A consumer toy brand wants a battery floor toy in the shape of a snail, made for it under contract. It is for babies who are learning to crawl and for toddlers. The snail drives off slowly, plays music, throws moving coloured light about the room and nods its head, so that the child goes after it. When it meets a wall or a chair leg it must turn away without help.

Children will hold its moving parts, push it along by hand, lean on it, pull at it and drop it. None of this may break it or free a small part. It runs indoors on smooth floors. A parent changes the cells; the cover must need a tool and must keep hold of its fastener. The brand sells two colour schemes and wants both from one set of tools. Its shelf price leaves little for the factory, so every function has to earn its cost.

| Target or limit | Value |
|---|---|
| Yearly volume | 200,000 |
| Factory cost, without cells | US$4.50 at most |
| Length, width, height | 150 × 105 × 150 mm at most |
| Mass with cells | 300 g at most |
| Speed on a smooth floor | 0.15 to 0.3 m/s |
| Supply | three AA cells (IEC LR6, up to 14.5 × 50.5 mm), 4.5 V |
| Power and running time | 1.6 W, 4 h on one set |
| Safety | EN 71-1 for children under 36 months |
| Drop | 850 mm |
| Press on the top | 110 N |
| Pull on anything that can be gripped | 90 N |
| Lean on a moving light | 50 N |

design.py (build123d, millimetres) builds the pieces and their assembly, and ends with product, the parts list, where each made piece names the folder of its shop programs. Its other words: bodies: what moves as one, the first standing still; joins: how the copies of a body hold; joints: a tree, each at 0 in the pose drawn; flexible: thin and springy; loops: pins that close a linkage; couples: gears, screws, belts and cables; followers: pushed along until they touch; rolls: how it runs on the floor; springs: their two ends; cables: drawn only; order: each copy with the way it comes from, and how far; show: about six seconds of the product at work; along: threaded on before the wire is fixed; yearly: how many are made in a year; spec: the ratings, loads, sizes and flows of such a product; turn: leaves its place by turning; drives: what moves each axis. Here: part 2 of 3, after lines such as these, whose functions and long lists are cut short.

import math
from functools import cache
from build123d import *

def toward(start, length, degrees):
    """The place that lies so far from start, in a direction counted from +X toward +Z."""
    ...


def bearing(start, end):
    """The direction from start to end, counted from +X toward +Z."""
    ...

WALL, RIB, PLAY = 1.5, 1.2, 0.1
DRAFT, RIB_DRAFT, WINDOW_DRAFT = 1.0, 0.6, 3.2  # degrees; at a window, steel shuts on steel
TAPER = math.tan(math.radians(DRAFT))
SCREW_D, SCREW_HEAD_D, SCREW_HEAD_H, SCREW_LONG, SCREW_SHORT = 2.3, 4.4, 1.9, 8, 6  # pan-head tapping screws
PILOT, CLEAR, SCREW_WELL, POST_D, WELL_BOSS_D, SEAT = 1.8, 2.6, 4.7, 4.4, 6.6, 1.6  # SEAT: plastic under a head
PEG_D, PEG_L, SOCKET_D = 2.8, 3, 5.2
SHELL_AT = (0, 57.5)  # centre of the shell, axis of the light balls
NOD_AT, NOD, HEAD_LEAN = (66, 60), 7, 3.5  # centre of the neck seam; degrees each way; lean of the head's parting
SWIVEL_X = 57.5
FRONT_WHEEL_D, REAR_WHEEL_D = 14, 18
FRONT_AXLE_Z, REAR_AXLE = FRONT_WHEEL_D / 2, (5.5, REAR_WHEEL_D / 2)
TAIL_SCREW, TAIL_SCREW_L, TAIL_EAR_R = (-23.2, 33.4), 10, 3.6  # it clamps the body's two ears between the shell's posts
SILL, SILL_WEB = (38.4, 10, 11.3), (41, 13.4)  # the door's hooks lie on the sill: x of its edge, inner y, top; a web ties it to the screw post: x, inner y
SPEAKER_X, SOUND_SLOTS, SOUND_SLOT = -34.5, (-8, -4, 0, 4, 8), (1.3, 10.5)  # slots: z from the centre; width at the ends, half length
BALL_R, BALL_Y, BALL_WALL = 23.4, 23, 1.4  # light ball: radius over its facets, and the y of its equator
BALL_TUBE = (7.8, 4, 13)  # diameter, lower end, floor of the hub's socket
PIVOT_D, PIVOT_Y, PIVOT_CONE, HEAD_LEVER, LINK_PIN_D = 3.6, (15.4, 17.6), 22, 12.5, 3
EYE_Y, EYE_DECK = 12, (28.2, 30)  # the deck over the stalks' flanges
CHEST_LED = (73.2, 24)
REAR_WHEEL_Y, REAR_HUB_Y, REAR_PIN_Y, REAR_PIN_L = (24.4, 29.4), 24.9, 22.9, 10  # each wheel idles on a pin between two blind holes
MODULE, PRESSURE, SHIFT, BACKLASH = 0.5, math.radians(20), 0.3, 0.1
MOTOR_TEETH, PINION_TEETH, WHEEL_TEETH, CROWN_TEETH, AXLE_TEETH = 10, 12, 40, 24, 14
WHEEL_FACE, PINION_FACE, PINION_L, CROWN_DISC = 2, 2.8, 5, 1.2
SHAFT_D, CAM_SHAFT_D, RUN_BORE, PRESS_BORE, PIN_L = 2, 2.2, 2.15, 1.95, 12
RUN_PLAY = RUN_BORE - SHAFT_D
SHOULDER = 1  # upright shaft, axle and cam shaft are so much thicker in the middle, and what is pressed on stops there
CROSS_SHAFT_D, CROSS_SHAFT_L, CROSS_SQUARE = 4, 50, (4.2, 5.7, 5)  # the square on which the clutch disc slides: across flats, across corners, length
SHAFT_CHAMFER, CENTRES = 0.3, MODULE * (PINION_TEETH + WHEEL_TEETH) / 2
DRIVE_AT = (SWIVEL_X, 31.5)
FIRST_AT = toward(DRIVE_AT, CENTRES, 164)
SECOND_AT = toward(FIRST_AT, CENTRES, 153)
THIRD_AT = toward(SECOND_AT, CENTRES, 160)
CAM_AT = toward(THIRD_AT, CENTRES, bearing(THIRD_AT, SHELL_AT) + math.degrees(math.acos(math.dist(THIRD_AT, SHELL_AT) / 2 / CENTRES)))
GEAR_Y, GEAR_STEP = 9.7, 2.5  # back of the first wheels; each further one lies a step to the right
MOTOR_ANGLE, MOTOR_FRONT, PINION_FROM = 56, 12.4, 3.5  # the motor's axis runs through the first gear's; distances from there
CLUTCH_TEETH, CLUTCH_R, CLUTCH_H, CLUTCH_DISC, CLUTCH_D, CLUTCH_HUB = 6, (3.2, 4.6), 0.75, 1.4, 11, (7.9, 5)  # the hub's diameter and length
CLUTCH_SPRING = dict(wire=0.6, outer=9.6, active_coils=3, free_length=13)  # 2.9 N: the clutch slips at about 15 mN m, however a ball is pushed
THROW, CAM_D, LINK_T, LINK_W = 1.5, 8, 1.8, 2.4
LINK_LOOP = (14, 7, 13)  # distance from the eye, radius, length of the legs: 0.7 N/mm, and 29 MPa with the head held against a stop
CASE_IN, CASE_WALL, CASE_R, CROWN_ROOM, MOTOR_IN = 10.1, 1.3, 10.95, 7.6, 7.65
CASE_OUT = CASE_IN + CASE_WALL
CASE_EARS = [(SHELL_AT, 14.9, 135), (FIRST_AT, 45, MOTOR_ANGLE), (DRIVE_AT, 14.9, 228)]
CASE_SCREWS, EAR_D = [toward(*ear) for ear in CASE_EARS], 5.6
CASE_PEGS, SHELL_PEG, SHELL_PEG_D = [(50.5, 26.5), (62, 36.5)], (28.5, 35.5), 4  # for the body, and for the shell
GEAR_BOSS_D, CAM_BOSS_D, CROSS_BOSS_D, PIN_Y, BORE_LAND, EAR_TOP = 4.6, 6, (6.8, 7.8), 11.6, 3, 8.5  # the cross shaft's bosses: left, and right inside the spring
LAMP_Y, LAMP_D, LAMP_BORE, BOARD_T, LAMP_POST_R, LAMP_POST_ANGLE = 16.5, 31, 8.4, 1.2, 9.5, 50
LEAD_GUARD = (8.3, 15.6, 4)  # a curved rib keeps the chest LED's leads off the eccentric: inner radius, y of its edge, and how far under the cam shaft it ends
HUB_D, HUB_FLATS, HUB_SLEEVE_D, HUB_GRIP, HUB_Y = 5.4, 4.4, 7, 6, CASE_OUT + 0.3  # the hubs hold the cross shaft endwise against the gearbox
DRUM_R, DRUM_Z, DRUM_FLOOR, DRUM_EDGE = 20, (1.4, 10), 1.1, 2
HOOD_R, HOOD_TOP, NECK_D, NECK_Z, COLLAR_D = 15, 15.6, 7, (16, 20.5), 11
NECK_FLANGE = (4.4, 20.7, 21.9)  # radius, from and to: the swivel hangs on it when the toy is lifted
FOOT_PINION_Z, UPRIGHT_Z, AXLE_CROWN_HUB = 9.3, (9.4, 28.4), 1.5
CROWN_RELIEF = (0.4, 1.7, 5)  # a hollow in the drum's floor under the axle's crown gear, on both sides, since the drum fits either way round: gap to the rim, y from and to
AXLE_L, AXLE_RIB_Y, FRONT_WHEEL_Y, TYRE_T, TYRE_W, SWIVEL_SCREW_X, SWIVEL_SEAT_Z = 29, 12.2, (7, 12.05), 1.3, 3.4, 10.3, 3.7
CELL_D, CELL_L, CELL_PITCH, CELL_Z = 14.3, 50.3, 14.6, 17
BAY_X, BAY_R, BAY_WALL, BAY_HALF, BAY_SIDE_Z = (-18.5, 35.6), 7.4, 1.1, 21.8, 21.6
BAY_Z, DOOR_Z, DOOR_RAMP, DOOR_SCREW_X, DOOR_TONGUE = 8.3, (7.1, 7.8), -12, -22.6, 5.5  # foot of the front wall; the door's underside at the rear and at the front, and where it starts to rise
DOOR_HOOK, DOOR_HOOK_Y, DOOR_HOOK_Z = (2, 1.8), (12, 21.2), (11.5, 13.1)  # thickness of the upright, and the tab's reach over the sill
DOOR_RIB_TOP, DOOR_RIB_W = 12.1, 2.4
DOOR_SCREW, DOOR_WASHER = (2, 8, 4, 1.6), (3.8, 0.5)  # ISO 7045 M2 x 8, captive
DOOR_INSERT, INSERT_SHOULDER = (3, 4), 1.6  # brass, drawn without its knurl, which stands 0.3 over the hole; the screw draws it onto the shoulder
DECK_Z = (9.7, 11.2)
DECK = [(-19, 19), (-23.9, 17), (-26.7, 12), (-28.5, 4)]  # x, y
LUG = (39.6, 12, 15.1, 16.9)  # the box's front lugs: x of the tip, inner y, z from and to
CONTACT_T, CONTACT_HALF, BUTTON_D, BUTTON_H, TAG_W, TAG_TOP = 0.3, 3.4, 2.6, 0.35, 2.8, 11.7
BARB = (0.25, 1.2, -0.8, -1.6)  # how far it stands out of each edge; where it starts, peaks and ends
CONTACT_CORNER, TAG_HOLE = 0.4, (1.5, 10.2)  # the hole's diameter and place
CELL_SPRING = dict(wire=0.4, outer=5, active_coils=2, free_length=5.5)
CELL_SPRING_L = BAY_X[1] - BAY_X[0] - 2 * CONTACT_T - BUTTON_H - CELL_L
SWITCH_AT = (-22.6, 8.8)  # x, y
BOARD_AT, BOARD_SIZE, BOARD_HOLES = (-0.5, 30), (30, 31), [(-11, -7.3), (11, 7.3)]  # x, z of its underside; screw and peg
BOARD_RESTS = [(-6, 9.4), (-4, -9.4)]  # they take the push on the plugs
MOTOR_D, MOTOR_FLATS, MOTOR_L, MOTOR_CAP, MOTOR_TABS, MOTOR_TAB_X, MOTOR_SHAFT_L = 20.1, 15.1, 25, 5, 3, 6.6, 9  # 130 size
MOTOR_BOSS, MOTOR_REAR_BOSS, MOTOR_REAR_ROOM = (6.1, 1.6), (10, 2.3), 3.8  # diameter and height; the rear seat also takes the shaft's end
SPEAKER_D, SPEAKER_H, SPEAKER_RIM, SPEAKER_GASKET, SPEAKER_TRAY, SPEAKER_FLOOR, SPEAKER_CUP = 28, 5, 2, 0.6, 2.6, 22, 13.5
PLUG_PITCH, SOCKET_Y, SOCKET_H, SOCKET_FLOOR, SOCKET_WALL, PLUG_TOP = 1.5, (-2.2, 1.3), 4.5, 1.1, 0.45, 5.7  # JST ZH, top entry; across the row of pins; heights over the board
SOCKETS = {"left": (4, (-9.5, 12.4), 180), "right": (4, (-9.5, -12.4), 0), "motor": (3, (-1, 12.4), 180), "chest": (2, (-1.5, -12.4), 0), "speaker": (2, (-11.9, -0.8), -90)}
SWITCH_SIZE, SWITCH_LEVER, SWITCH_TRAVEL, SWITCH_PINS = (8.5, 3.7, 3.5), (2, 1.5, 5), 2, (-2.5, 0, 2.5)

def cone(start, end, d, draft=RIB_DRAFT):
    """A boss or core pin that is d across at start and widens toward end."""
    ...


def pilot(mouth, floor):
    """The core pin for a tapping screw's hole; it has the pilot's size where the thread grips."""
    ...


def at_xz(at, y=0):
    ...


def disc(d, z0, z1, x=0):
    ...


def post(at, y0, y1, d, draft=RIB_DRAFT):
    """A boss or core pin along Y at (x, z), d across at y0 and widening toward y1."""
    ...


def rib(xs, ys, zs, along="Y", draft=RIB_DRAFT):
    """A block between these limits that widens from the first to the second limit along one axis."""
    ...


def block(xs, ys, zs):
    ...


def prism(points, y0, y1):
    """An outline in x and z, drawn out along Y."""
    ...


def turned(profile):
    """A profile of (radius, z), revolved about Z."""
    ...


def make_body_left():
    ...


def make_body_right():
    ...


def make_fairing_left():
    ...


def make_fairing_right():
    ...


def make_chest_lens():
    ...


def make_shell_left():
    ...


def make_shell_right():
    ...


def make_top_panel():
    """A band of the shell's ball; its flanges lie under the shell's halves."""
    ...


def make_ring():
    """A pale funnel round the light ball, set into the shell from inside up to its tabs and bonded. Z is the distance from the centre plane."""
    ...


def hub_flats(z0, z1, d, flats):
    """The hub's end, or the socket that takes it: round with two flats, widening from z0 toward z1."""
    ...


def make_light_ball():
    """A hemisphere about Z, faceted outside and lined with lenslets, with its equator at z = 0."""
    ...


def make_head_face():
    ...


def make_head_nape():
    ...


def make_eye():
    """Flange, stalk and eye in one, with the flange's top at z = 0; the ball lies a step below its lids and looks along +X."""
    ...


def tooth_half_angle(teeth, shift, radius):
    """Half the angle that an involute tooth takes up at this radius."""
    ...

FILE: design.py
def spur(teeth, shift, z0, z1):
    """Involute teeth from z0 to z1; pinions are shifted outward and wheels inward."""
    pitch_r = MODULE * teeth / 2
    root, tip = pitch_r + MODULE * (shift - 1.25), pitch_r + MODULE * (shift + 1)
    start, edges = max(root, pitch_r * math.cos(PRESSURE)), []
    for k in range(teeth):
        spot = lambda r, s, n=k: Vector(r, 0, z0).rotate(Axis.Z, 360 * n / teeth + s * math.degrees(tooth_half_angle(teeth, shift, r)))
        for s in (-1, 1):
            edges.append(Edge.make_three_point_arc(spot(start, s), spot((start + tip) / 2, s), spot(tip, s)))
            if start > root:
                edges.append(Edge.make_line(spot(root, s), spot(start, s)))
        edges += [Edge.make_line(spot(tip, -1), spot(tip, 1)), Edge.make_line(spot(root, 1), spot(root, -1, k + 1))]
    return Solid.extrude(Face(Wire(edges)), (0, 0, z1 - z0))


def crown_reach(pinion):
    """How far a crown gear's tips and its root lie from its pinion's axis."""
    return MODULE * (pinion / 2 + SHIFT - 1), MODULE * (pinion / 2 + SHIFT + 1.25)


def crown_radii(teeth):
    return MODULE * teeth / 2 * 0.97, MODULE * teeth / 2 + 0.9


def crown_teeth(teeth, pinion, root_z):
    """Face teeth that stand on root_z: at each radius they are the rack that rolls with the pinion there."""
    (near, far), (inner, outer), sections = crown_reach(pinion), crown_radii(teeth), []
    for r in (inner, (inner + outer) / 2, outer - 0.08):
        rolls = r * pinion / teeth
        slope = math.tan(math.acos(MODULE * pinion / 2 * math.cos(PRESSURE) / rolls))
        half = math.pi * r / teeth - rolls * tooth_half_angle(pinion, SHIFT, rolls) - BACKLASH * (0.35 + 1.4 * (pinion / teeth) ** 3)
        top = max(near, rolls - (half - 0.1) / slope)
        foot, crest = min(half + (far - rolls) * slope, math.pi * r / teeth - 0.1), half + (top - rolls) * slope
        sections.append(Wire.make_polygon([(r, -foot, root_z - 0.02), (r, foot, root_z - 0.02), (r, crest, root_z + far - top), (r, -crest, root_z + far - top)]))
    tooth = Solid.make_loft(sections, ruled=True)
    return [tooth.rotate(Axis.Z, 360 * k / teeth) for k in range(teeth)]


def bore(d, z0, z1, lead=0.25):
    """A shaft's bore with a lead-in at each end."""
    return turned([(0, z0 - 1), (d / 2 + lead, z0 - 1), (d / 2 + lead, z0), (d / 2, z0 + lead), (d / 2, z1 - lead), (d / 2 + lead, z1), (d / 2 + lead, z1 + 1), (0, z1 + 1)])


def make_pinion():
    with BuildPart() as pinion:
        add(spur(MOTOR_TEETH, SHIFT, 0, PINION_L))
        add(bore(PRESS_BORE, 0, PINION_L), mode=Mode.SUBTRACT)
    return pinion.part


def make_compound_gear():
    with BuildPart() as gear:
        add(spur(WHEEL_TEETH, -SHIFT, 0, WHEEL_FACE))
        add(spur(PINION_TEETH, SHIFT, WHEEL_FACE, WHEEL_FACE + PINION_FACE))
        add(bore(RUN_BORE, 0, WHEEL_FACE + PINION_FACE), mode=Mode.SUBTRACT)
    return gear.part


def make_first_gear():
    """A crown for the motor's pinion, with the pinion that drives both the wheels and the lights."""
    root, outer = GEAR_Y - crown_reach(MOTOR_TEETH)[1], crown_radii(CROWN_TEETH)[1] + 0.1
    with BuildPart() as gear:
        add(spur(PINION_TEETH, SHIFT, 0, root - CROWN_DISC))
        add(disc(2 * outer, root - CROWN_DISC, root))
        add(crown_teeth(CROWN_TEETH, MOTOR_TEETH, root))
        add(cone((0, 0, root + 1), (0, 0, root), GEAR_BOSS_D))
        add(bore(RUN_BORE, 0, root + 1), mode=Mode.SUBTRACT)
    return gear.part


def make_upright_crown():
    """Its teeth stand on z = 0; its hub runs on the swivel's neck."""
    low = NECK_FLANGE[2] + PLAY - (DRIVE_AT[1] - crown_reach(PINION_TEETH)[1])
    with BuildPart() as gear:
        add(disc(2 * crown_radii(CROWN_TEETH)[1] + 0.2, -CROWN_DISC, 0))
        add(crown_teeth(CROWN_TEETH, PINION_TEETH, 0))
        add(turned([(0, low), (2.5, low), (2.6, -CROWN_DISC), (2.2, 0), (2.1, 1), (0, 1)]))
        add(bore(PRESS_BORE, low, 1), mode=Mode.SUBTRACT)
    return gear.part


def make_axle_crown():
    """Its hub reaches from the axle's shoulder to the left wheel."""
    hub = (crown_reach(MOTOR_TEETH)[1] - FRONT_WHEEL_Y[0], AXLE_CROWN_HUB)
    with BuildPart() as gear:
        add(disc(2 * crown_radii(AXLE_TEETH)[1], -CROWN_DISC, 0))
        add(crown_teeth(AXLE_TEETH, MOTOR_TEETH, 0))
        add(turned([(0, hub[0]), (2.2, hub[0]), (2.25, -CROWN_DISC), (2.05, 0), (2, hub[1]), (0, hub[1])]))
        add(bore(PRESS_BORE, *hub), mode=Mode.SUBTRACT)
    return gear.part


def clutch_teeth(root_z):
    """A ring of low ridges with sloping flanks; two such rings slip over each other with a click."""
    ends = []
    for r in CLUTCH_R:
        ends.append(Wire.make_polygon([(r, r * math.tan(2 * math.pi * share / CLUTCH_TEETH), root_z + z * CLUTCH_H) for share, z in ((-0.44, 0), (0.44, 0), (0.1, 0.85), (-0.1, 0.85))]))
    tooth = Solid.make_loft(ends, ruled=True)
    return [tooth.rotate(Axis.Z, 360 * k / CLUTCH_TEETH) for k in range(CLUTCH_TEETH)]


def make_clutch_gear():
    with BuildPart() as gear:
        add(spur(WHEEL_TEETH, -SHIFT, 0, WHEEL_FACE))
        add(clutch_teeth(WHEEL_FACE))
        add(bore(CROSS_SHAFT_D + RUN_PLAY, 0, WHEEL_FACE), mode=Mode.SUBTRACT)
    return gear.part


def cross_square(play, z0, z1):
    """The cross shaft's square with its rounded corners, or with play the hole that slides on it."""
    flats, corners, _ = CROSS_SQUARE
    with BuildPart() as square:
        with BuildSketch(Plane.XY.offset(z0)):
            Rectangle(flats + play, flats + play)
            Circle((corners + play) / 2, mode=Mode.INTERSECT)
        extrude(amount=z1 - z0)
    return square.part


def make_clutch_disc():
    """It slides on the cross shaft's square; its hub centres the spring."""
    hub_d, long = CLUTCH_HUB
    with BuildPart() as clutch:
        add(turned([(0, -long), (hub_d / 2, -long), (hub_d / 2 + 0.05, -CLUTCH_DISC), (CLUTCH_D / 2 - 0.05, -CLUTCH_DISC), (CLUTCH_D / 2, 0), (0, 0)]))
        add(cross_square(2 * PLAY, -long - 1, 1), mode=Mode.SUBTRACT)
        add(clutch_teeth(0))
    return clutch.part


def make_ball_hub():
    """Pressed home on the cross shaft; the light ball sits on its flats and is screwed to its end."""
    top, flats_from, deep, r = BALL_Y + BALL_TUBE[2] - HUB_Y, BALL_Y + BALL_TUBE[1] - HUB_Y - 0.2, CROSS_SHAFT_L / 2 - HUB_Y, CROSS_SHAFT_D / 2
    with BuildPart() as hub:
        add(cone((0, 0, flats_from), (0, 0, 0), HUB_SLEEVE_D))
        add(hub_flats(top, flats_from, HUB_D, HUB_FLATS))
        add(turned([(0, -1), (r + 0.45, -1), (r + 0.45, 0), (r + 0.15, 0.3), (r + 0.07, deep - HUB_GRIP - 0.6), (r - 0.04, deep - HUB_GRIP), (r - 0.04, deep), (0, deep)]), mode=Mode.SUBTRACT)
        add(pilot((0, 0, top), (0, 0, flats_from + 1)), mode=Mode.SUBTRACT)
    return hub.part


def make_eccentric():
    """Its flange keeps the link's eye against the gearbox."""
    with BuildPart() as eccentric:
        add(disc(CAM_D, 0, LINK_T + 0.2, THROW))
        add(disc(CAM_D + 2.6, LINK_T + 0.2, LINK_T + 0.2 + RIB, THROW))
        add(bore(RUN_BORE, 0, LINK_T + 0.2 + RIB), mode=Mode.SUBTRACT)
    return eccentric.part


LINK_PIN_AT = toward(NOD_AT, HEAD_LEVER, -90 - HEAD_LEAN)
CAM_TURN = bearing(CAM_AT, LINK_PIN_AT) + 90  # mid swing
LINK_EYE_AT = toward(CAM_AT, THROW, CAM_TURN)
LINK_L = math.dist(LINK_EYE_AT, LINK_PIN_AT)
LINK_Y = -CASE_OUT - 0.2


def make_head_link():
    """From the eccentric along +X to its own pin; the loop gives when a child holds the head."""
    middle, radius, leg = LINK_LOOP
    with BuildPart() as link:
        with BuildSketch():
            with Locations((middle, leg / 2 - radius)):
                SlotCenterToCenter(leg + 2 * radius, 2 * radius + LINK_W, rotation=90)
            split(bisect_by=Plane.XZ.offset(LINK_W / 2), keep=Keep.BOTTOM)
            Rectangle(LINK_L, LINK_W, align=(Align.MIN, Align.CENTER))
            with Locations((middle, leg / 2 - radius)):
                SlotCenterToCenter(leg + 2 * radius, 2 * radius - LINK_W, rotation=90, mode=Mode.SUBTRACT)
            fillet([corner for corner in vertices() if corner.X < LINK_L - 1 and middle - radius < corner.X and abs(corner.Y) < LINK_W], 1)
            Circle(CAM_D / 2 + 1.9)
            Circle(CAM_D / 2 + PLAY, mode=Mode.SUBTRACT)
            with Locations((LINK_L, 0)):
                Circle(2.8)
        extrude(amount=LINK_T)
        shoulder = PIVOT_Y[0] + LINK_Y - 0.2
        add(cone((LINK_L, 0, shoulder), (LINK_L, 0, LINK_T), LINK_PIN_D + 0.8))
        add(cone((LINK_L, 0, PIVOT_Y[1] + LINK_Y), (LINK_L, 0, shoulder), LINK_PIN_D - 0.04))
        add(cone((LINK_L, 0, LINK_Y + MOTOR_IN + CASE_WALL + 0.3), (LINK_L, 0, 0), LINK_PIN_D))  # runs on the gearbox's wall
    return link.part


def shaft(d, length, middle=None):
    """Steel wire with chamfered ends, from z = 0; between the two z of middle it is a shoulder thicker."""
    with BuildPart() as rod:
        Cylinder(d / 2, length, align=(Align.CENTER, Align.CENTER, Align.MIN))
        chamfer(rod.edges().filter_by(GeomType.CIRCLE), SHAFT_CHAMFER)
        if middle:
            add(disc(d + SHOULDER, *middle))
    return rod.part


CAM_SHAFT_Y = (CASE_OUT - 0.2, -CASE_OUT - PLAY - LINK_T - 0.2 - RIB)  # its left end shows in the gearbox's wall, and takes the anvil while the eccentric is pressed on
CAM_GEAR_Y = GEAR_Y - 2 * GEAR_STEP
CLUTCH_Y = CAM_GEAR_Y - GEAR_STEP - WHEEL_FACE - CLUTCH_H  # the disc's face
# Each shaft's thick middle, from its own z = 0
UPRIGHT_MIDDLE = (FOOT_PINION_Z + PINION_L - UPRIGHT_Z[0], NECK_FLANGE[2] + PLAY - UPRIGHT_Z[0])
AXLE_MIDDLE = (AXLE_L / 2 - FRONT_WHEEL_Y[0], AXLE_L / 2 + crown_reach(MOTOR_TEETH)[1] - AXLE_CROWN_HUB)
CAM_MIDDLE = (CAM_SHAFT_Y[0] - CAM_GEAR_Y + WHEEL_FACE + PINION_FACE, CAM_SHAFT_Y[0] + CASE_OUT + PLAY)
CROSS_MIDDLE = (CROSS_SHAFT_L / 2 + CLUTCH_Y - CROSS_SQUARE[2], CROSS_SHAFT_L / 2 + CLUTCH_Y)


def make_upright_shaft():
    return shaft(SHAFT_D, UPRIGHT_Z[1] - UPRIGHT_Z[0], UPRIGHT_MIDDLE)


def make_front_axle():
    return shaft(SHAFT_D, AXLE_L, AXLE_MIDDLE)


def make_cam_shaft():
    return shaft(CAM_SHAFT_D, CAM_SHAFT_Y[0] - CAM_SHAFT_Y[1], CAM_MIDDLE)


def make_cross_shaft():
    with BuildPart() as rod:
        add(shaft(CROSS_SHAFT_D, CROSS_SHAFT_L))
        add(cross_square(0, *CROSS_MIDDLE))
    return rod.part


def coil(spring, length):
    with BuildPart() as tube:
        Cylinder(spring["outer"] / 2, length, align=(Align.CENTER, Align.CENTER, Align.MIN))
        Cylinder(spring["outer"] / 2 - spring["wire"], 3 * length, mode=Mode.SUBTRACT)
    return tube.part


# ======== Gearbox

GEAR_SEATS = {"drive": (DRIVE_AT, GEAR_Y), "first": (FIRST_AT, GEAR_Y), "second": (SECOND_AT, GEAR_Y), "third": (THIRD_AT, GEAR_Y - GEAR_STEP),
              "cam": (CAM_AT, CAM_GEAR_Y), "clutch": (SHELL_AT, CAM_GEAR_Y - GEAR_STEP)}  # each gear's axis, and the y of its back
PINNED = ("first", "drive", "second", "third")  # these idle on pins
CLUTCH_SPRING_L = CASE_IN + CLUTCH_Y - CLUTCH_DISC
LAMP_POSTS = [toward(SHELL_AT, LAMP_POST_R, LAMP_POST_ANGLE + turn) for turn in (0, 180)]  # screw and peg


def make_clutch_spring():
    return coil(CLUTCH_SPRING, CLUTCH_SPRING_L)


def along_motor(shape):
    """From a frame whose X runs from the first gear along the motor's axis, into the product's."""
    return shape.rotate(Axis.Y, -MOTOR_ANGLE).translate((FIRST_AT[0], 0, FIRST_AT[1]))


def case_form(grow):
    """The left half of the gear chambers and the motor's pocket, grown from their inside by so much."""
    past, across = -0.4 - (CASE_WALL - grow) / 4, MOTOR_D / 2 + 0.03 + grow
    chambers = [post(at, CASE_IN + grow, past, 2 * ((CROWN_ROOM if name == "first" else CASE_R) + grow)) for name, (at, _) in GEAR_SEATS.items()]
    pinion = rib((0, MOTOR_FRONT - RIB - 0.2 + grow), (CASE_IN + grow, past), (-6 - grow, 6 + grow))
    can = rib((MOTOR_FRONT - 0.05 - grow, MOTOR_FRONT + MOTOR_L + 0.05 + grow), (MOTOR_IN + grow, past), (-across, across))
    can = can.split(Plane(Vector(0, 0.65, 0.76) * (across + 0.3), z_dir=(0, 0.65, 0.76)), Keep.BOTTOM)  # this edge clears the nape
    return [*chambers, along_motor(pinion), along_motor(can)]


def motor_cap(grow):
    """The seat of the motor's rear boss, grown by so much; its end leans for draft."""
    r, back = MOTOR_REAR_BOSS[0] / 2 + PLAY + grow, MOTOR_FRONT + MOTOR_L
    seat = Solid.make_cylinder(r, MOTOR_REAR_ROOM + 3, Plane((back + (0.5 if grow else -1), 0, 0), z_dir=(1, 0, 0)))
    return along_motor(seat & rib((back - 2, back + MOTOR_REAR_ROOM + grow), (r + 0.5, -1), (-r - 1, r + 1)))


def case_notches(reach=0):
    """Half of each lies in each half: the swivel's bearing, the seats of the motor's bosses, and the slots for its tags."""
    back = MOTOR_FRONT + MOTOR_L
    return [Solid.make_cylinder(NECK_D / 2 + PLAY, 8 + reach, Plane((SWIVEL_X, 0, NECK_Z[0] - 1 - reach))),
            along_motor(Solid.make_cylinder(MOTOR_BOSS[0] / 2 + 0.05, 4, Plane((MOTOR_FRONT - 3, 0, 0), z_dir=(1, 0, 0)))),
            motor_cap(0),
            along_motor(rib((back - 1, back + MOTOR_REAR_ROOM - 0.3), (1.6, -1), (-MOTOR_TAB_X - 1.4, MOTOR_TAB_X + 1.4)))]


def case_blank(gear_faces, wide_bosses, ear_top):
    """A gearbox half on the left side; gear_faces gives the y up to which each gear's boss reaches, wide_bosses the diameters of the stouter ones, ear_top the height of its screw ears."""
    with BuildPart() as case:
        add(case_form(CASE_WALL))
        add(motor_cap(CASE_WALL))
        for at, (_, _, turn) in zip(CASE_SCREWS, CASE_EARS):
            add(post(at, ear_top, -0.2, EAR_D))
            add(rib((-4, 0), (1.8, -0.2), (-1.6, 1.6)).rotate(Axis.Y, -turn).translate((at[0], 0, at[1])))
        add(disc(COLLAR_D, NECK_Z[0], NECK_Z[1] + 1.5, SWIVEL_X))  # the swivel's bearing
        add(case_form(0), mode=Mode.SUBTRACT)
        split(bisect_by=Plane.XZ, keep=Keep.BOTTOM)
        add(case_notches(), mode=Mode.SUBTRACT)
        add(disc(2 * NECK_FLANGE[0] + 0.6, NECK_Z[1], NECK_Z[1] + 2, SWIVEL_X), mode=Mode.SUBTRACT)
        for name, (at, _) in GEAR_SEATS.items():
            add(post(at, gear_faces[name], CASE_IN + 0.5, wide_bosses.get(name, GEAR_BOSS_D)))
        for at in CASE_PEGS:
            add(post(at, CASE_OUT + PEG_L, CASE_OUT - 0.5, PEG_D - 0.08))
        add(post(SHELL_PEG, CASE_OUT + PEG_L, CASE_OUT - 0.5, SHELL_PEG_D - 0.08))
        add(post(SHELL_PEG, CASE_OUT, CASE_OUT + PEG_L + 1, SHELL_PEG_D - 2 * RIB + 0.2), mode=Mode.SUBTRACT)
        add(post(NOD_AT, PIVOT_Y[0] - 0.1, MOTOR_IN + 1, 5.6, PIVOT_CONE))  # the head's pivot, on a hollow cone
        add(post(NOD_AT, PIVOT_Y[1], PIVOT_Y[0] - 0.5, PIVOT_D - 0.04))
        add(post(NOD_AT, PIVOT_Y[0] - 1.6, MOTOR_IN - 1, 3.6, PIVOT_CONE), mode=Mode.SUBTRACT)
        for at in LAMP_POSTS:
            add(post(at, LAMP_Y, CASE_OUT - 0.5, POST_D - 0.4 * (at != LAMP_POSTS[0])))
        add(pilot(at_xz(LAMP_POSTS[0], LAMP_Y), at_xz(LAMP_POSTS[0], CASE_IN + 0.9)), mode=Mode.SUBTRACT)
        add(post(LAMP_POSTS[1], LAMP_Y + BOARD_T + 0.8, LAMP_Y - 0.5, 2.3))
    return case.part


def shaft_bore(at, d, floor, mouth):
    """A bore along Y with a short land at its floor; from there it widens toward its mouth."""
    long = abs(mouth - floor) + BORE_LAND
    hole = turned([(0, 0), (d / 2, 0), (d / 2, BORE_LAND), (d / 2 + 0.07, BORE_LAND + 0.3), (d / 2 + long * TAPER, long), (0, long)])
    return Plane(at_xz(at, floor), z_dir=(0, mouth - floor, 0)).location * hole


def make_gearbox_left():
    faces = {name: back + (name != "clutch") * 0.15 for name, (_, back) in GEAR_SEATS.items()}
    with BuildPart() as case:
        add(case_blank(faces, {"clutch": CROSS_BOSS_D[0]}, EAR_TOP))
        relief = rib((1.5, 4.5), (faces["cam"] + 0.3, 0), (-4, 4))  # the cam's wheel passes the cross shaft's boss
        add(relief.rotate(Axis.Y, -bearing(SHELL_AT, CAM_AT)).translate(at_xz(SHELL_AT)), mode=Mode.SUBTRACT)
        for name in PINNED:
            add(post(GEAR_SEATS[name][0], PIN_Y + 1.1, CASE_OUT - 0.5, GEAR_BOSS_D + 0.2))
            add(shaft_bore(GEAR_SEATS[name][0], SHAFT_D + 0.04, PIN_Y + PLAY, faces[name]), mode=Mode.SUBTRACT)
        add(shaft_bore(CAM_AT, CAM_SHAFT_D + RUN_PLAY, CASE_OUT + PLAY, faces["cam"]), mode=Mode.SUBTRACT)
        add(shaft_bore(SHELL_AT, CROSS_SHAFT_D + RUN_PLAY, CASE_OUT + PLAY, faces["clutch"]), mode=Mode.SUBTRACT)
        for at in CASE_SCREWS:
            add(pilot(at_xz(at), at_xz(at, EAR_TOP + 0.5)), mode=Mode.SUBTRACT)
    return case.part


def lead_guard():
    """The rib under the eccentric and the link's eye, before its half is mirrored to the right."""
    (radius, edge, under), (x, z), root = LEAD_GUARD, CAM_AT, CASE_OUT - 0.5
    with BuildPart() as guard:
        add(post(CAM_AT, edge, root, 2 * (radius + RIB)))
        add(post(CAM_AT, root - 1, edge + 1, 2 * radius), mode=Mode.SUBTRACT)
        add(post(CAM_AT, CASE_OUT, root, 2 * (radius + 2 * RIB)))  # its foot, inside the wall
        fillet(guard.edges(Select.NEW).filter_by_position(Axis.Y, CASE_OUT, edge), RIB / 2)
        add(rib((x - CASE_R, x + CASE_R), (edge + 1, root - 1), (z - CASE_R, z - under)), mode=Mode.INTERSECT)
    return guard.part


def make_gearbox_right():
    faces = {name: WHEEL_FACE + PINION_FACE + 0.15 - back for name, (_, back) in GEAR_SEATS.items()}
    faces.update(first=1.15 - crown_reach(MOTOR_TEETH)[1], clutch=CASE_IN - 2.4)
    with BuildPart() as case:
        add(case_blank(faces, {"cam": CAM_BOSS_D, "clutch": CROSS_BOSS_D[1]}, 1.8))
        add(lead_guard())
        for name in PINNED:
            add(shaft_bore(GEAR_SEATS[name][0], SHAFT_D + 0.04, PIN_L - PIN_Y + PLAY, faces[name]), mode=Mode.SUBTRACT)
            add(post(GEAR_SEATS[name][0], PIN_L - PIN_Y + RIB, CASE_OUT + 1, SHAFT_D), mode=Mode.SUBTRACT)  # cored out from behind
        add(shaft_bore(CAM_AT, CAM_SHAFT_D + SHOULDER + RUN_PLAY, CASE_OUT + PLAY, faces["cam"]), mode=Mode.SUBTRACT)
        add(shaft_bore(SHELL_AT, CROSS_SHAFT_D + RUN_PLAY, CASE_OUT + PLAY, faces["clutch"]), mode=Mode.SUBTRACT)
        for at in CASE_SCREWS:
            add(post(at, 3, -1, CLEAR), mode=Mode.SUBTRACT)
        mirror(about=Plane.XZ, mode=Mode.REPLACE)
    return case.part


# ======== Swivel, about its axis with the floor at z = 0

def axle_seat():
    return Solid.make_cylinder(RUN_BORE / 2, AXLE_L + 0.6, Plane((0, -AXLE_L / 2 - 0.3, FRONT_AXLE_Z), z_dir=(0, 1, 0)))


def make_swivel_hood():
    """It covers the wheels, carries the neck, and closes the drum from above."""
    rim, roof, low, (flange_r, under, top) = DRUM_R - WALL - 0.05, HOOD_TOP - RIB, DRUM_Z[1] - RIB, NECK_FLANGE
    with BuildPart() as hood:
        add(turned([(0, top), (flange_r - 0.3, top), (flange_r, top - 0.3), (flange_r, under), (NECK_D / 2, under), (NECK_D / 2, NECK_Z[0]), (COLLAR_D / 2, NECK_Z[0]), (COLLAR_D / 2 + 0.1, HOOD_TOP), (HOOD_R - 1, HOOD_TOP), (HOOD_R - 0.1, HOOD_TOP - 1),
                    (HOOD_R, DRUM_Z[1]), (rim, DRUM_Z[1]), (rim - 0.05, low), (HOOD_R - RIB, low), (HOOD_R - RIB - 0.1, roof - 0.5), (HOOD_R - RIB - 0.6, roof), (0, roof)]))
        for s in (1, -1):
            add(rib((-2.6, 2.6), (s * AXLE_RIB_Y, s * (AXLE_RIB_Y + 1.6)), (FRONT_AXLE_Z, roof + 0.5), "Z"))
            add(cone((s * SWIVEL_SCREW_X, 0, SWIVEL_SEAT_Z + 1.3), (s * SWIVEL_SCREW_X, 0, roof + 0.5), POST_D))
            add(pilot((s * SWIVEL_SCREW_X, 0, SWIVEL_SEAT_Z + 1.3), (s * SWIVEL_SCREW_X, 0, roof)), mode=Mode.SUBTRACT)
        add(axle_seat(), mode=Mode.SUBTRACT)
        add(bore(RUN_BORE + SHOULDER, roof, top), mode=Mode.SUBTRACT)
        split(bisect_by=Plane.YZ.offset(rim - 0.6), keep=Keep.BOTTOM)  # a flat for the gate
    return hood.part


def make_swivel_drum():
    (low, high), floor, (gap, near, far) = DRUM_Z, DRUM_Z[0] + DRUM_FLOOR, CROWN_RELIEF
    with BuildPart() as drum:
        add(cone((0, 0, low), (0, 0, high), 2 * DRUM_R - 0.3, DRAFT))
        fillet(drum.edges().group_by(Axis.Z)[0], DRUM_EDGE)
        add(turned([(0, floor), (DRUM_R - WALL - 1, floor), (DRUM_R - WALL - 0.1, floor + 0.9), (DRUM_R - WALL + 0.05, high + 1), (0, high + 1)]), mode=Mode.SUBTRACT)
        for s in (1, -1):
            x = s * SWIVEL_SCREW_X
            add(rib((-2.6, 2.6), (s * AXLE_RIB_Y, s * (AXLE_RIB_Y + 1.6)), (FRONT_AXLE_Z - 0.05, low + 0.5), "Z"))
            add(rib((-1.6, 1.6), (s * (AXLE_L / 2 + 0.5), s * (AXLE_L / 2 + 1.7)), (FRONT_AXLE_Z + 1, low + 0.5), "Z"))
            add(cone((x, 0, SWIVEL_SEAT_Z + 1.3), (x, 0, low + 0.5), WELL_BOSS_D + 0.3))
            add(cone((x, 0, SWIVEL_SEAT_Z), (x, 0, low - 1), SCREW_WELL), mode=Mode.SUBTRACT)
            add(cone((x, 0, low), (x, 0, high), CLEAR), mode=Mode.SUBTRACT)
            add(rib((-6.2, 6.2), (s * (FRONT_WHEEL_Y[0] - 0.4), s * (AXLE_RIB_Y - 0.2)), (low - 0.5, floor + 0.5), "Z"), mode=Mode.SUBTRACT)  # wheel slot
            add(Solid.make_cylinder(crown_radii(AXLE_TEETH)[1] + gap, far - near, Plane((0, s * near, FRONT_AXLE_Z), z_dir=(0, s, 0))), mode=Mode.SUBTRACT)
        add(axle_seat(), mode=Mode.SUBTRACT)
    return drum.part


def make_front_wheel():
    """Dished; the tyre is pushed on up to the flange at z = 0."""
    wide, seat = FRONT_WHEEL_Y[1] - FRONT_WHEEL_Y[0], FRONT_WHEEL_D / 2 - TYRE_T
    with BuildPart() as wheel:
        add(turned([(0, 0), (seat + 0.7, 0), (seat + 0.68, 0.9), (seat + 0.03, 0.9), (seat, 0.6 + TYRE_W), (seat - 0.2, 0.9 + TYRE_W), (seat - 1.1, 0.9 + TYRE_W), (seat - 1.2, 1.4), (2.2, 1.4), (2.1, wide), (0, wide)]))
        add(bore(PRESS_BORE, 0, wide), mode=Mode.SUBTRACT)
    return wheel.part


def make_tyre():
    with BuildPart() as tyre:
        Cylinder(FRONT_WHEEL_D / 2, TYRE_W, align=(Align.CENTER, Align.CENTER, Align.MIN))
        chamfer(tyre.edges().filter_by(GeomType.CIRCLE), 0.4)
        Cylinder(0.975 * (FRONT_WHEEL_D / 2 - TYRE_T), 3 * TYRE_W, mode=Mode.SUBTRACT)  # stretched over the rim
    return tyre.part


def make_rear_wheel():
    """Dished toward z = 0, the body's side."""
    wide, hub, r = REAR_WHEEL_Y[1] - REAR_WHEEL_Y[0], REAR_HUB_Y - REAR_WHEEL_Y[0], REAR_WHEEL_D / 2
    with BuildPart() as wheel:
        add(turned([(0, hub), (2.2, hub), (2.3, wide - 1.5), (r - 1.6, wide - 1.5), (r - 1.5, 0), (r - 0.5, 0), (r, 0.6), (r - 0.06, wide - 1), (r - 0.4, wide - 0.35), (r - 1.1, wide), (0, wide)]))
        add(bore(RUN_BORE + 0.05, hub, wide), mode=Mode.SUBTRACT)
    return wheel.part


# ======== Battery bay

INSERT_Z = DECK_Z[0] + DOOR_WASHER[1] + INSERT_SHOULDER
# The outer cells point forward, the middle one backward.
# Contact plates: the end wall that they stand against (0 rear, 1 front), and the cells that they span
CONTACTS = {"minus": (0, CELL_PITCH, CELL_PITCH), "front": (1, 0, CELL_PITCH), "rear": (0, -CELL_PITCH, 0), "plus": (1, -CELL_PITCH, -CELL_PITCH)}

@cache
def bay_form(grow):
    """The room for the cells, grown by so much; its end walls lean in for draft, and its rear corners slope under the tail."""
    r, low = BAY_R + grow, BAY_Z - 1 - (BAY_WALL - grow)
    with BuildPart() as bay:
        with BuildSketch(Plane.YZ.offset(BAY_X[0] - 3)):
            with Locations((0, CELL_Z)):
                SlotCenterToCenter(2 * CELL_PITCH, 2 * r)
            with Locations((0, low)):
                Rectangle(2 * (CELL_PITCH + r), CELL_Z - low, align=(Align.CENTER, Align.MIN))
        extrude(amount=BAY_X[1] - BAY_X[0] + 6)
        add(rib((BAY_X[0] - grow + 0.04, BAY_X[1] + grow - 0.04), (-30, 30), (CELL_Z + r + 0.5, low - 1), "Z"), mode=Mode.INTERSECT)
        for s in (1, -1):
            slope = Vector(-0.51, s * 0.54, 0.67)
            split(bisect_by=Plane(Vector(BAY_X[0], s * (CELL_PITCH + CONTACT_HALF), CELL_Z + CONTACT_HALF) + slope * (0.45 + 0.93 * grow), z_dir=slope), keep=Keep.BOTTOM)
    return bay.part


def bay_outline():
    """The battery box in plan, drawn up with draft."""
    plan = [(BAY_X[1] + 4, BAY_HALF), (BAY_X[0] + 3.3, BAY_HALF), *DECK]
    with BuildPart() as outline:
        with BuildSketch(Plane.XY.offset(BAY_Z)):
            Polygon(*plan, *((x, -y) for x, y in plan[::-1]), align=None)
        extrude(amount=20, taper=WINDOW_DRAFT)
    return outline.part


def side_window(way):
    """Here the body's wall is the bay's."""
    return rib((BAY_X[0] + 0.8, BAY_X[1] - 0.8), (way * 20.2, way * 30), (BAY_SIDE_Z, 0), "Z", WINDOW_DRAFT)


def hook_notch(way):
    """Here the door's hook passes under the front wall."""
    return rib((BAY_X[1] - 3, BAY_X[1] + 3), (way * (DOOR_HOOK_Y[0] - 0.2), way * 30), (DOOR_HOOK_Z[1] + 0.3, 0), "Z", WINDOW_DRAFT)


def make_battery_box():
    (rear, front), roof, (switch_x, switch_y) = BAY_X, CELL_Z + BAY_R, SWITCH_AT
    with BuildPart() as box:
        add(bay_form(BAY_WALL))
        add(bay_outline(), mode=Mode.INTERSECT)
        add(block((-30, front - 1), (-30, 30), (0, DECK_Z[0])), mode=Mode.SUBTRACT)
        with BuildSketch(Plane.XY.offset(DECK_Z[0])):
            Polygon(*DECK, *((x, -y) for x, y in DECK[::-1]), align=None)
        extrude(amount=DECK_Z[1] - DECK_Z[0])
        add(bay_form(0), mode=Mode.SUBTRACT)
        for s in (1, -1):
            add(side_window(s), mode=Mode.SUBTRACT)
            add(block((front + 0.6, LUG[0]), (s * LUG[1], s * (BAY_HALF - 1.3)), LUG[2:]))
            add(prism([(front + 0.6, LUG[3]), (LUG[0], LUG[3]), (front + 0.6, LUG[3] + 2.6)], s * LUG[1], s * (LUG[1] + BAY_WALL)))  # its gusset
            add(rib((rear + 4, front - 4), (s * CELL_PITCH / 2 - 0.5, s * CELL_PITCH / 2 + 0.5), (CELL_Z + 3.6, roof + 0.5), "Z"))  # between the cells
        for end, y0, y1 in CONTACTS.values():  # lips that hold each plate by its edges
            x, way = BAY_X[end], 1 - 2 * end
            for y, out in ((y0 - CONTACT_HALF, -1), (y1 + CONTACT_HALF, 1)):
                add(rib((x - way * 0.5, x + way * 1.4), (y - out * 0.6, y + out * 1.1), (CELL_Z - CONTACT_HALF - 1, roof + 1), "Z") & bay_form(BAY_WALL / 2))
            add(rib((x, x + way * (CONTACT_T + 0.1)), (y0 - CONTACT_HALF - 0.05, y1 + CONTACT_HALF + 0.05), (CELL_Z + CONTACT_HALF, CELL_Z - CONTACT_HALF - 2), "Z"), mode=Mode.SUBTRACT)
            with BuildSketch(Plane.XY.offset(CELL_Z - CONTACT_HALF - 1.2)):  # chamfers on the lips lead a cell's cap onto the button
                Polygon((x + way * 0.5, y0 - CONTACT_HALF + 0.6), (x + way * 1.7, y0 - CONTACT_HALF - 0.6), (x + way * 1.7, y1 + CONTACT_HALF + 0.6), (x + way * 0.5, y1 + CONTACT_HALF - 0.6), align=None)
            extrude(amount=2 * CONTACT_HALF + 1.2, dir=(0, 0, 1), taper=RIB_DRAFT, mode=Mode.SUBTRACT)
            if y0 == y1:
                add(rib((x, x + way * 0.9), (y0 - TAG_W / 2 - 0.2, y0 + TAG_W / 2 + 0.2), (roof + 2, CELL_Z), "Z"), mode=Mode.SUBTRACT)  # the tag's way out
        add([hook_notch(1), hook_notch(-1)], mode=Mode.SUBTRACT)
        insert_top = INSERT_Z + DOOR_INSERT[1]
        add(cone((DOOR_SCREW_X, 0, insert_top), (DOOR_SCREW_X, 0, DECK_Z[1] - 0.5), 2 * DOOR_INSERT[0] + 0.2))
        add(rib((DOOR_SCREW_X + 1.8, rear - 0.5), (-1.5, 1.5), (insert_top, DECK_Z[1] - 0.5), "Z"))  # joins that boss to the wall
        add(prism([(rear - 0.5, DECK_Z[1]), (DECK[2][0] + 2, DECK_Z[1]), (rear - 0.5, insert_top)], -DECK[2][1] - BAY_WALL, -DECK[2][1]))  # gusset on the deck
        add([cone((DOOR_SCREW_X, 0, INSERT_Z), (DOOR_SCREW_X, 0, insert_top + 1), DOOR_INSERT[0] - 0.1), disc(DOOR_SCREW[0] + 0.2, 0, insert_top, DOOR_SCREW_X),
             disc(DOOR_WASHER[0] + 0.2, 0, INSERT_Z - INSERT_SHOULDER, DOOR_SCREW_X)], mode=Mode.SUBTRACT)
        wide, long, top = SWITCH_SIZE[1] / 2 + PLAY, SWITCH_SIZE[0] / 2 + PLAY, DECK_Z[1] + 2.4
        add(rib((switch_x - wide - 1, rear - 0.5), (switch_y - long - 1, switch_y + long + 1), (top, DECK_Z[1] - 0.5), "Z"))
        add(rib((switch_x - wide, switch_x + wide), (switch_y - long, switch_y + long), (DECK_Z[1], top + 1), "Z"), mode=Mode.SUBTRACT)
        add(block((switch_x - 1.25, switch_x + 1.25), (switch_y - 2.5, switch_y + 2.5), (0, top)), mode=Mode.SUBTRACT)
        (screw_x, screw_y), (peg_x, peg_y) = ((BOARD_AT[0] + x, y) for x, y in BOARD_HOLES)
        add(cone((screw_x, screw_y, BOARD_AT[1]), (screw_x, screw_y, roof + 0.5), POST_D))
        add(cone((screw_x, screw_y, roof - 1), (screw_x, screw_y, roof + 0.5), POST_D - 0.4))
        add(pilot((screw_x, screw_y, BOARD_AT[1]), (screw_x, screw_y, roof + 0.1)), mode=Mode.SUBTRACT)
        add(cone((peg_x, peg_y, BOARD_AT[1]), (peg_x, peg_y, roof + 0.5), POST_D - 0.6))
        add(cone((peg_x, peg_y, BOARD_AT[1] + BOARD_T + 0.8), (peg_x, peg_y, BOARD_AT[1] - 0.5), 2.3))
        for x, y in BOARD_RESTS:
            add(cone((BOARD_AT[0] + x, y, BOARD_AT[1]), (BOARD_AT[0] + x, y, roof + 0.5), 2))
    return box.part


def make_battery_door():
    """Screwed at its tongue; its two hooks lie on the body's sills."""
    (rear, front), (low, front_low), high, (thick, reach), (under, over) = BAY_X, DOOR_Z, DECK_Z[0], DOOR_HOOK, DOOR_HOOK_Z
    face, tip = SILL[0] - 0.4, DOOR_SCREW_X - 3.4
    plan = [(front - 0.4, BAY_HALF), (rear + 4, BAY_HALF), (rear - BAY_WALL, 18.6), (rear - BAY_WALL, DOOR_TONGUE + 1.5), (rear - BAY_WALL - 1.5, DOOR_TONGUE), (DOOR_SCREW_X - 1, DOOR_TONGUE), (tip, 2)]
    hook = [(front - 2, front_low), (face, front_low), (face, under - 0.3), (face + 0.3, under), (SILL[0] + reach, under), (SILL[0] + reach, over - 0.4), (face, over),
            (face - thick + 0.4, over), (face - thick + 0.03, under + 0.5), (face - thick, high + 1), (face - thick - 1, high), (front - 2, high)]
    with BuildPart() as door:
        with BuildSketch(Plane.XY.offset(low)):
            Polygon(*plan, *((x, -y) for x, y in plan[::-1]), align=None)
        extrude(amount=high - low)
        add(prism([(DOOR_RAMP, low), (front - 2, front_low), (front, front_low), (front, low)], -30, 30), mode=Mode.SUBTRACT)
        for s in (1, -1):
            add(prism(hook, s * DOOR_HOOK_Y[0], s * DOOR_HOOK_Y[1]))
            for xs, y, wide in (((rear + 1, front - 2), CELL_PITCH / 2, DOOR_RIB_W), ((rear + 4, face - 1), DOOR_HOOK_Y[1] - 0.55, 1)):  # ribs between the cells, and beside them up to the hook
                add(rib(xs, (s * y - wide / 2, s * y + wide / 2), (DOOR_RIB_TOP, high - 0.5), "Z"))
        add(cone((DOOR_SCREW_X, 0, low - 1), (DOOR_SCREW_X, 0, high + 1), DOOR_SCREW[0] + 0.3), mode=Mode.SUBTRACT)
    return door.part


def contact_plate(buttons, tag):
    """A flat contact with a raised button over each cell; a spring sits round the button where the cell's minus end comes. Its barbs bite into the slot."""
    with BuildPart() as plate:
        with BuildSketch():
            Rectangle(buttons[-1] - buttons[0] + 2 * CONTACT_HALF, 2 * CONTACT_HALF)
            if tag:
                Rectangle(TAG_W, TAG_TOP, align=(Align.CENTER, Align.MIN))
            fillet(vertices(), CONTACT_CORNER)
            for s in (1, -1):
                edge = s * (buttons[-1] + CONTACT_HALF)
                Polygon(*[(edge, BARB[1]), (edge + s * BARB[0], BARB[2]), (edge, BARB[3])][::-s], align=None)
            if tag:
                with Locations((0, TAG_HOLE[1])):
                    Circle(TAG_HOLE[0] / 2, mode=Mode.SUBTRACT)
        extrude(amount=CONTACT_T)
        for x in buttons:
            for z, mode in ((CONTACT_T, Mode.ADD), (0, Mode.SUBTRACT)):
                with Locations((x, 0, z)):
                    Cone(BUTTON_D / 2 + BUTTON_H, BUTTON_D / 2, BUTTON_H, align=(Align.CENTER, Align.CENTER, Align.MIN), mode=mode)
    return plate.part


def make_bridge_contact():
    return contact_plate((-CELL_PITCH / 2, CELL_PITCH / 2), False)


def make_terminal_contact():
    return contact_plate((0,), True)


def make_cell_spring():
    return coil(CELL_SPRING, CELL_SPRING_L)


# ======== Boards, bare

BOARD_HOLE = 2.5


def make_main_board():
    with BuildPart() as board:
        with BuildSketch():
            Rectangle(*BOARD_SIZE)
            with Locations(*BOARD_HOLES):
                Circle(BOARD_HOLE / 2, mode=Mode.SUBTRACT)
        extrude(amount=BOARD_T)
    return board.part


def make_lamp_board():
    with BuildPart() as board:
        with BuildSketch():
            Circle(LAMP_D / 2)
            Circle(LAMP_BORE / 2, mode=Mode.SUBTRACT)
            with PolarLocations(LAMP_POST_R, 2):
                Circle(BOARD_HOLE / 2, mode=Mode.SUBTRACT)
        extrude(amount=BOARD_T)
    return board.part


# ======== Bought parts

def tapping_screw(length):
    with BuildPart() as screw:
        add(turned([(0, -length), (0.25, -length), (SCREW_D / 2, 0.8 * SCREW_D - length), (SCREW_D / 2, 0), (SCREW_HEAD_D / 2, 0), (SCREW_HEAD_D / 2, 1.1), (1.45, SCREW_HEAD_H), (0, SCREW_HEAD_H)]))
        for turn in (0, 90):
            with Locations((0, 0, SCREW_HEAD_H)):
                Box(2.2, 0.5, 1.6, rotation=(0, 0, turn), mode=Mode.SUBTRACT)
    return screw.part


def make_screw():
    return tapping_screw(SCREW_LONG)


def make_short_screw():
    return tapping_screw(SCREW_SHORT)


def make_tail_screw():
    return tapping_screw(TAIL_SCREW_L)


def make_door_screw():
    d, long, head_d, head_h = DOOR_SCREW
    with BuildPart() as screw:
        add(turned([(0, -long), (d / 2 - 0.25, -long), (d / 2, 0.25 - long), (d / 2, 0), (head_d / 2, 0), (head_d / 2, 0.7), (1.2, head_h), (0, head_h)]))
        for turn in (0, 90):
            with Locations((0, 0, head_h)):
                Box(1.9, 0.45, 1.6, rotation=(0, 0, turn), mode=Mode.SUBTRACT)
    return screw.part


def make_door_insert():
    with BuildPart() as insert:
        add(disc(DOOR_INSERT[0], -DOOR_INSERT[1], 0))
        Hole(DOOR_SCREW[0] / 2)
    return insert.part


def make_door_washer():
    """It grips the door screw's thread, so that the screw stays in the door."""
    with BuildPart() as washer:
        add(disc(DOOR_WASHER[0], 0, DOOR_WASHER[1]))
        Hole(DOOR_SCREW[0] / 2 - 0.04)
    return washer.part


def make_gear_pin():
    return shaft(SHAFT_D, PIN_L)


def make_wheel_pin():
    return shaft(SHAFT_D, REAR_PIN_L)


def make_cell():
    r = CELL_D / 2
    with BuildPart() as cell:
        add(turned([(0, 0), (r - 0.4, 0), (r, 0.5), (r, CELL_L - 1.7), (r - 0.4, CELL_L - 1.2), (2.55, CELL_L - 1.2), (2.55, CELL_L), (0, CELL_L)]))
    return cell.part


def make_chest_led():
    with BuildPart() as led:
        add(turned([(0, 0), (1.9, 0), (1.9, 1), (1.5, 1), (1.5, 3.66), (0, 3.66)]))
        with Locations((0, 0, 3.66)):
            Sphere(1.49)
        with Locations((-1.27, 0, -2), (1.27, 0, -2)):
            Box(0.5, 0.5, 4)
    return led.part


def make_motor():
    """The can's front lies on z = 0; its flats face Y."""
    with BuildPart() as motor:
        for less, top, long in ((0, 0, MOTOR_L - MOTOR_CAP), (1, MOTOR_CAP - MOTOR_L, MOTOR_CAP)):
            with BuildSketch(Plane.XY.offset(top)):
                Circle((MOTOR_D - less) / 2)
                Rectangle(MOTOR_D + 1, MOTOR_FLATS - less, mode=Mode.INTERSECT)
            extrude(amount=-long)
        fillet(motor.faces().sort_by(Axis.Z)[-1].edges(), 0.9)
        add([disc(MOTOR_BOSS[0], 0, MOTOR_BOSS[1]), disc(MOTOR_REAR_BOSS[0], -MOTOR_L - MOTOR_REAR_BOSS[1], -MOTOR_L)])
        Cylinder(SHAFT_D / 2 + 0.02, 2 * MOTOR_BOSS[1] + 2, mode=Mode.SUBTRACT)
        with Locations(*((s * MOTOR_TAB_X, 0, -MOTOR_L - MOTOR_TABS / 2) for s in (1, -1))):
            Box(0.4, 2, MOTOR_TABS)
    return motor.part


def make_motor_shaft():
    with BuildPart() as rod:
        with Locations((0, 0, -2.5)):
            add(shaft(SHAFT_D, MOTOR_SHAFT_L + 2.5))
    return rod.part


def make_speaker():
    """The steel basket with its magnet and solder tags; the sound goes to +Z."""
    rim, floor, top = SPEAKER_D / 2 - SPEAKER_RIM - 0.8, SPEAKER_FLOOR / 2, -SPEAKER_GASKET
    with BuildPart() as speaker:
        add(turned([(0, -SPEAKER_TRAY), (floor, -SPEAKER_TRAY), (rim, top), (rim + 0.8, top), (rim + 0.8, 0), (SPEAKER_D / 2, 0), (SPEAKER_D / 2, top - 0.5), (rim + 0.5, top - 0.5), (floor + 0.4, -SPEAKER_TRAY - 0.5),
                    (SPEAKER_CUP / 2, -SPEAKER_TRAY - 0.5), (SPEAKER_CUP / 2, -SPEAKER_H), (0, -SPEAKER_H)]))
        with PolarLocations((SPEAKER_CUP + SPEAKER_FLOOR) / 4, 6):
            Cylinder(1.1, 4 * SPEAKER_H, mode=Mode.SUBTRACT)
        with Locations((0, -(SPEAKER_CUP + SPEAKER_FLOOR) / 4, -SPEAKER_TRAY - 0.8)):
            Box(5, 3.6, 0.6)
    return speaker.part


def make_speaker_cone():
    rim, top, low = SPEAKER_D / 2 - SPEAKER_RIM - 0.02, -SPEAKER_GASKET, 0.6 - SPEAKER_TRAY
    line = [(0, low + 1.1), (3, low + 0.8), (4.9, low), (rim - 2.8, top), (rim, top)]
    with BuildPart() as diaphragm:
        add(turned([*line, *((r, z + 0.25) for r, z in line[::-1])]))
    return diaphragm.part


def plug_room(ways, play):
    """A plug's outline, with the rib that lets it in one way only."""
    half, front, back = ways * PLUG_PITCH / 2 + 0.25 + play, SOCKET_Y[0] + SOCKET_WALL + 0.05 - play, SOCKET_Y[1] - SOCKET_WALL - 0.05 + play
    return [block((-half, half), (front, back), (SOCKET_FLOOR, PLUG_TOP)), block((-0.3 - play, 0.3 + play), (SOCKET_Y[0] - play, front), (SOCKET_FLOOR + 1, PLUG_TOP))]


def make_socket(ways):
    half = (ways + 1) * PLUG_PITCH / 2
    with BuildPart() as socket:
        add(block((-half, half), SOCKET_Y, (0, SOCKET_H)))
        add(plug_room(ways, -0.01), mode=Mode.SUBTRACT)  # a friction lock
    return socket.part


def make_plug(ways):
    """As it sits in its socket, with a grip over the socket's rim and a mouth for each crimped lead."""
    half = (ways + 1) * PLUG_PITCH / 2
    with BuildPart() as plug:
        add(plug_room(ways, 0))
        add(block((-half, half), (-1, 0.6), (PLUG_TOP - 0.7, PLUG_TOP)))
        with Locations((0, 0, PLUG_TOP)):
            with GridLocations(PLUG_PITCH, 0, ways, 1):
                Box(1, 1, 2, mode=Mode.SUBTRACT)
    return plug.part


def make_switch():
    """Its pins point to -Z and its lever to +Z."""
    with BuildPart() as body:
        Box(*SWITCH_SIZE, align=(Align.CENTER, Align.CENTER, Align.MIN))
        with Locations((0, 0, SWITCH_SIZE[2])):
            Box(SWITCH_LEVER[0] + SWITCH_TRAVEL + 0.2, SWITCH_LEVER[1] + 0.2, 2, mode=Mode.SUBTRACT)
        with Locations(*((x, 0, -1.2) for x in SWITCH_PINS)):
            Box(0.6, 0.4, 4)
    return body.part


def make_switch_lever():
    with BuildPart() as lever:
        with Locations((-SWITCH_TRAVEL / 2, 0, SWITCH_SIZE[2] - 0.95)):
            Box(*SWITCH_LEVER[:2], SWITCH_LEVER[2] + 0.95, align=(Align.CENTER, Align.CENTER, Align.MIN))
    return lever.part


# ======== Places

def facing(at, y, way, turn=0):
    """A place at (x, z) and y whose Z points along +Y (way 1) or -Y (way -1), and whose X is turned from +X toward +Z."""
    return Location(Plane(at_xz(at, y), x_dir=at_xz(toward((0, 0), 1, turn)), z_dir=(0, way, 0)))


def in_mesh(pinion_at, pinion_turn, wheel_at):
    """How a wheel is turned so that its teeth stand in its pinion's gaps."""
    line = bearing(pinion_at, wheel_at)
    return line + 180 - (180 - PINION_TEETH * (line - pinion_turn)) / WHEEL_TEETH


GEAR_TURNS = {"first": MOTOR_ANGLE + 180 / CROWN_TEETH}
TRAIN = [("first", "drive"), ("first", "second"), ("second", "third"), ("third", "cam"), ("cam", "clutch")]
for driver, driven in TRAIN:
    GEAR_TURNS[driven] = in_mesh(GEAR_SEATS[driver][0], GEAR_TURNS[driver], GEAR_SEATS[driven][0])
GEAR_PLACES = {name: facing(at, y, -1, GEAR_TURNS[name]) for name, (at, y) in GEAR_SEATS.items()}
CLUTCH_TURN = GEAR_TURNS["clutch"] + 180 / CLUTCH_TEETH
UPRIGHT_TURN = 90 + 180 / CROWN_TEETH - (GEAR_TURNS["drive"] + 90) * PINION_TEETH / CROWN_TEETH
MOTOR_WAY = Vector(at_xz(toward((0, 0), 1, MOTOR_ANGLE)))
MOTOR_PLACE = Location(Plane(at_xz(toward(FIRST_AT, MOTOR_FRONT, MOTOR_ANGLE)), x_dir=MOTOR_WAY.cross(Vector(0, 1, 0)), z_dir=-MOTOR_WAY))
HEAD_PLACE = Pos(*at_xz(NOD_AT)) * Rot(0, HEAD_LEAN, 0)
AXLE_AT = (SWIVEL_X, FRONT_AXLE_Z)
SPEAKER_PLACE = Location(Plane((SPEAKER_X, 0, SHELL_AT[1]), x_dir=(0, -1, 0), z_dir=(-1, 0, 0)))
SWITCH_PLACE = Location(Plane((*SWITCH_AT, DECK_Z[1] + SWITCH_SIZE[2]), x_dir=(0, -1, 0), z_dir=(0, 0, -1)))
LAMP_PLACES = [facing(SHELL_AT, s * LAMP_Y, s, LAMP_POST_ANGLE) for s in (1, -1)]
SOCKET_PLACES = {name: Pos(BOARD_AT[0] + x, y, BOARD_AT[1] + BOARD_T) * Rot(0, 0, turn) for name, (_, (x, y), turn) in SOCKETS.items()}
CELL_SPRINGS = [(0, CELL_PITCH), (1, 0), (0, -CELL_PITCH)]  # end wall and y


def on_end_wall(end, y, out=0):
    """A place at the cells' height on an end wall of the bay, with Z into the bay and Y up."""
    way = 1 - 2 * end
    return Location(Plane((BAY_X[end] + way * out, y, CELL_Z), x_dir=(0, way, 0), z_dir=(way, 0, 0)))


if __name__ == "__main__":
    screw, short_screw, gear, pinion, eye, light_ball, hub, ring = make_screw(), make_short_screw(), make_compound_gear(), make_pinion(), make_eye(), make_light_ball(), make_ball_hub(), make_ring()
    front_wheel, tyre, rear_wheel, gear_pin, wheel_pin, lamp_board = make_front_wheel(), make_tyre(), make_rear_wheel(), make_gear_pin(), make_wheel_pin(), make_lamp_board()
    cell, cell_spring, bridge, terminal = make_cell(), make_cell_spring(), make_bridge_contact(), make_terminal_contact()
    assembly = Compound(children=[
        Pos() * make_body_left(),  # Body left-1
        Pos() * make_body_right(),  # Body right-1
        Pos() * make_fairing_left(),  # Fairing left-1
        Pos() * make_fairing_right(),  # Fairing right-1
        Pos() * make_chest_lens(),  # Chest lens-1
        Pos(*at_xz(CHEST_LED)) * Rot(0, 90, 0) * Rot(0, 0, 90) * make_chest_led(),  # Chest LED-1
        Pos() * make_shell_left(),  # Shell left-1
        Pos() * make_shell_right(),  # Shell right-1
        Pos() * make_top_panel(),  # Top panel-1
        *[facing(SHELL_AT, 0, s) * ring for s in (1, -1)],  # Ring
        *[facing(SHELL_AT, s * BALL_Y, s) * light_ball for s in (1, -1)],  # Light ball
        *[facing(SHELL_AT, s * HUB_Y, s) * hub for s in (1, -1)],  # Ball hub
        HEAD_PLACE * make_head_face(),  # Face-1
        HEAD_PLACE * make_head_nape(),  # Nape-1
        *[HEAD_PLACE * Pos(0, s * EYE_Y, EYE_DECK[0]) * eye for s in (1, -1)],  # Eye
        Pos() * make_gearbox_left(),  # Gearbox left-1
        Pos() * make_gearbox_right(),  # Gearbox right-1
        MOTOR_PLACE * make_motor(),  # Motor-1
        MOTOR_PLACE * make_motor_shaft(),  # Motor shaft-1
        Location(Plane(at_xz(toward(FIRST_AT, PINION_FROM, MOTOR_ANGLE)), x_dir=(0, 1, 0), z_dir=MOTOR_WAY)) * pinion,  # Pinion-1
        Pos(SWIVEL_X, 0, FOOT_PINION_Z) * Rot(0, 0, 90) * pinion,  # Pinion-2
        GEAR_PLACES["first"] * make_first_gear(),  # First gear-1
        *[GEAR_PLACES[name] * gear for name in ("drive", "second", "third", "cam")],  # Compound gear
        *[facing(GEAR_SEATS[name][0], PIN_Y, -1) * gear_pin for name in PINNED],  # Gear pin
        facing(CAM_AT, CAM_SHAFT_Y[0], -1) * make_cam_shaft(),  # Cam shaft-1
        facing(CAM_AT, -CASE_OUT - PLAY, -1, CAM_TURN) * make_eccentric(),  # Eccentric-1
        facing(LINK_EYE_AT, LINK_Y, -1, bearing(LINK_EYE_AT, LINK_PIN_AT)) * make_head_link(),  # Head link-1
        GEAR_PLACES["clutch"] * make_clutch_gear(),  # Clutch gear-1
        facing(SHELL_AT, CLUTCH_Y, 1, CLUTCH_TURN) * make_clutch_disc(),  # Clutch disc-1
        facing(SHELL_AT, -CASE_IN, 1) * make_clutch_spring(),  # Clutch spring-1
        facing(SHELL_AT, -CROSS_SHAFT_L / 2, 1, CLUTCH_TURN) * make_cross_shaft(),  # Cross shaft-1
        Pos(SWIVEL_X, 0, UPRIGHT_Z[0]) * make_upright_shaft(),  # Upright shaft-1
        Pos(SWIVEL_X, 0, DRIVE_AT[1] - crown_reach(PINION_TEETH)[1]) * Rot(0, 0, UPRIGHT_TURN) * make_upright_crown(),  # Upright crown gear-1
        Pos(SWIVEL_X, 0, 0) * make_swivel_hood(),  # Swivel hood-1
        Pos(SWIVEL_X, 0, 0) * make_swivel_drum(),  # Swivel drum-1
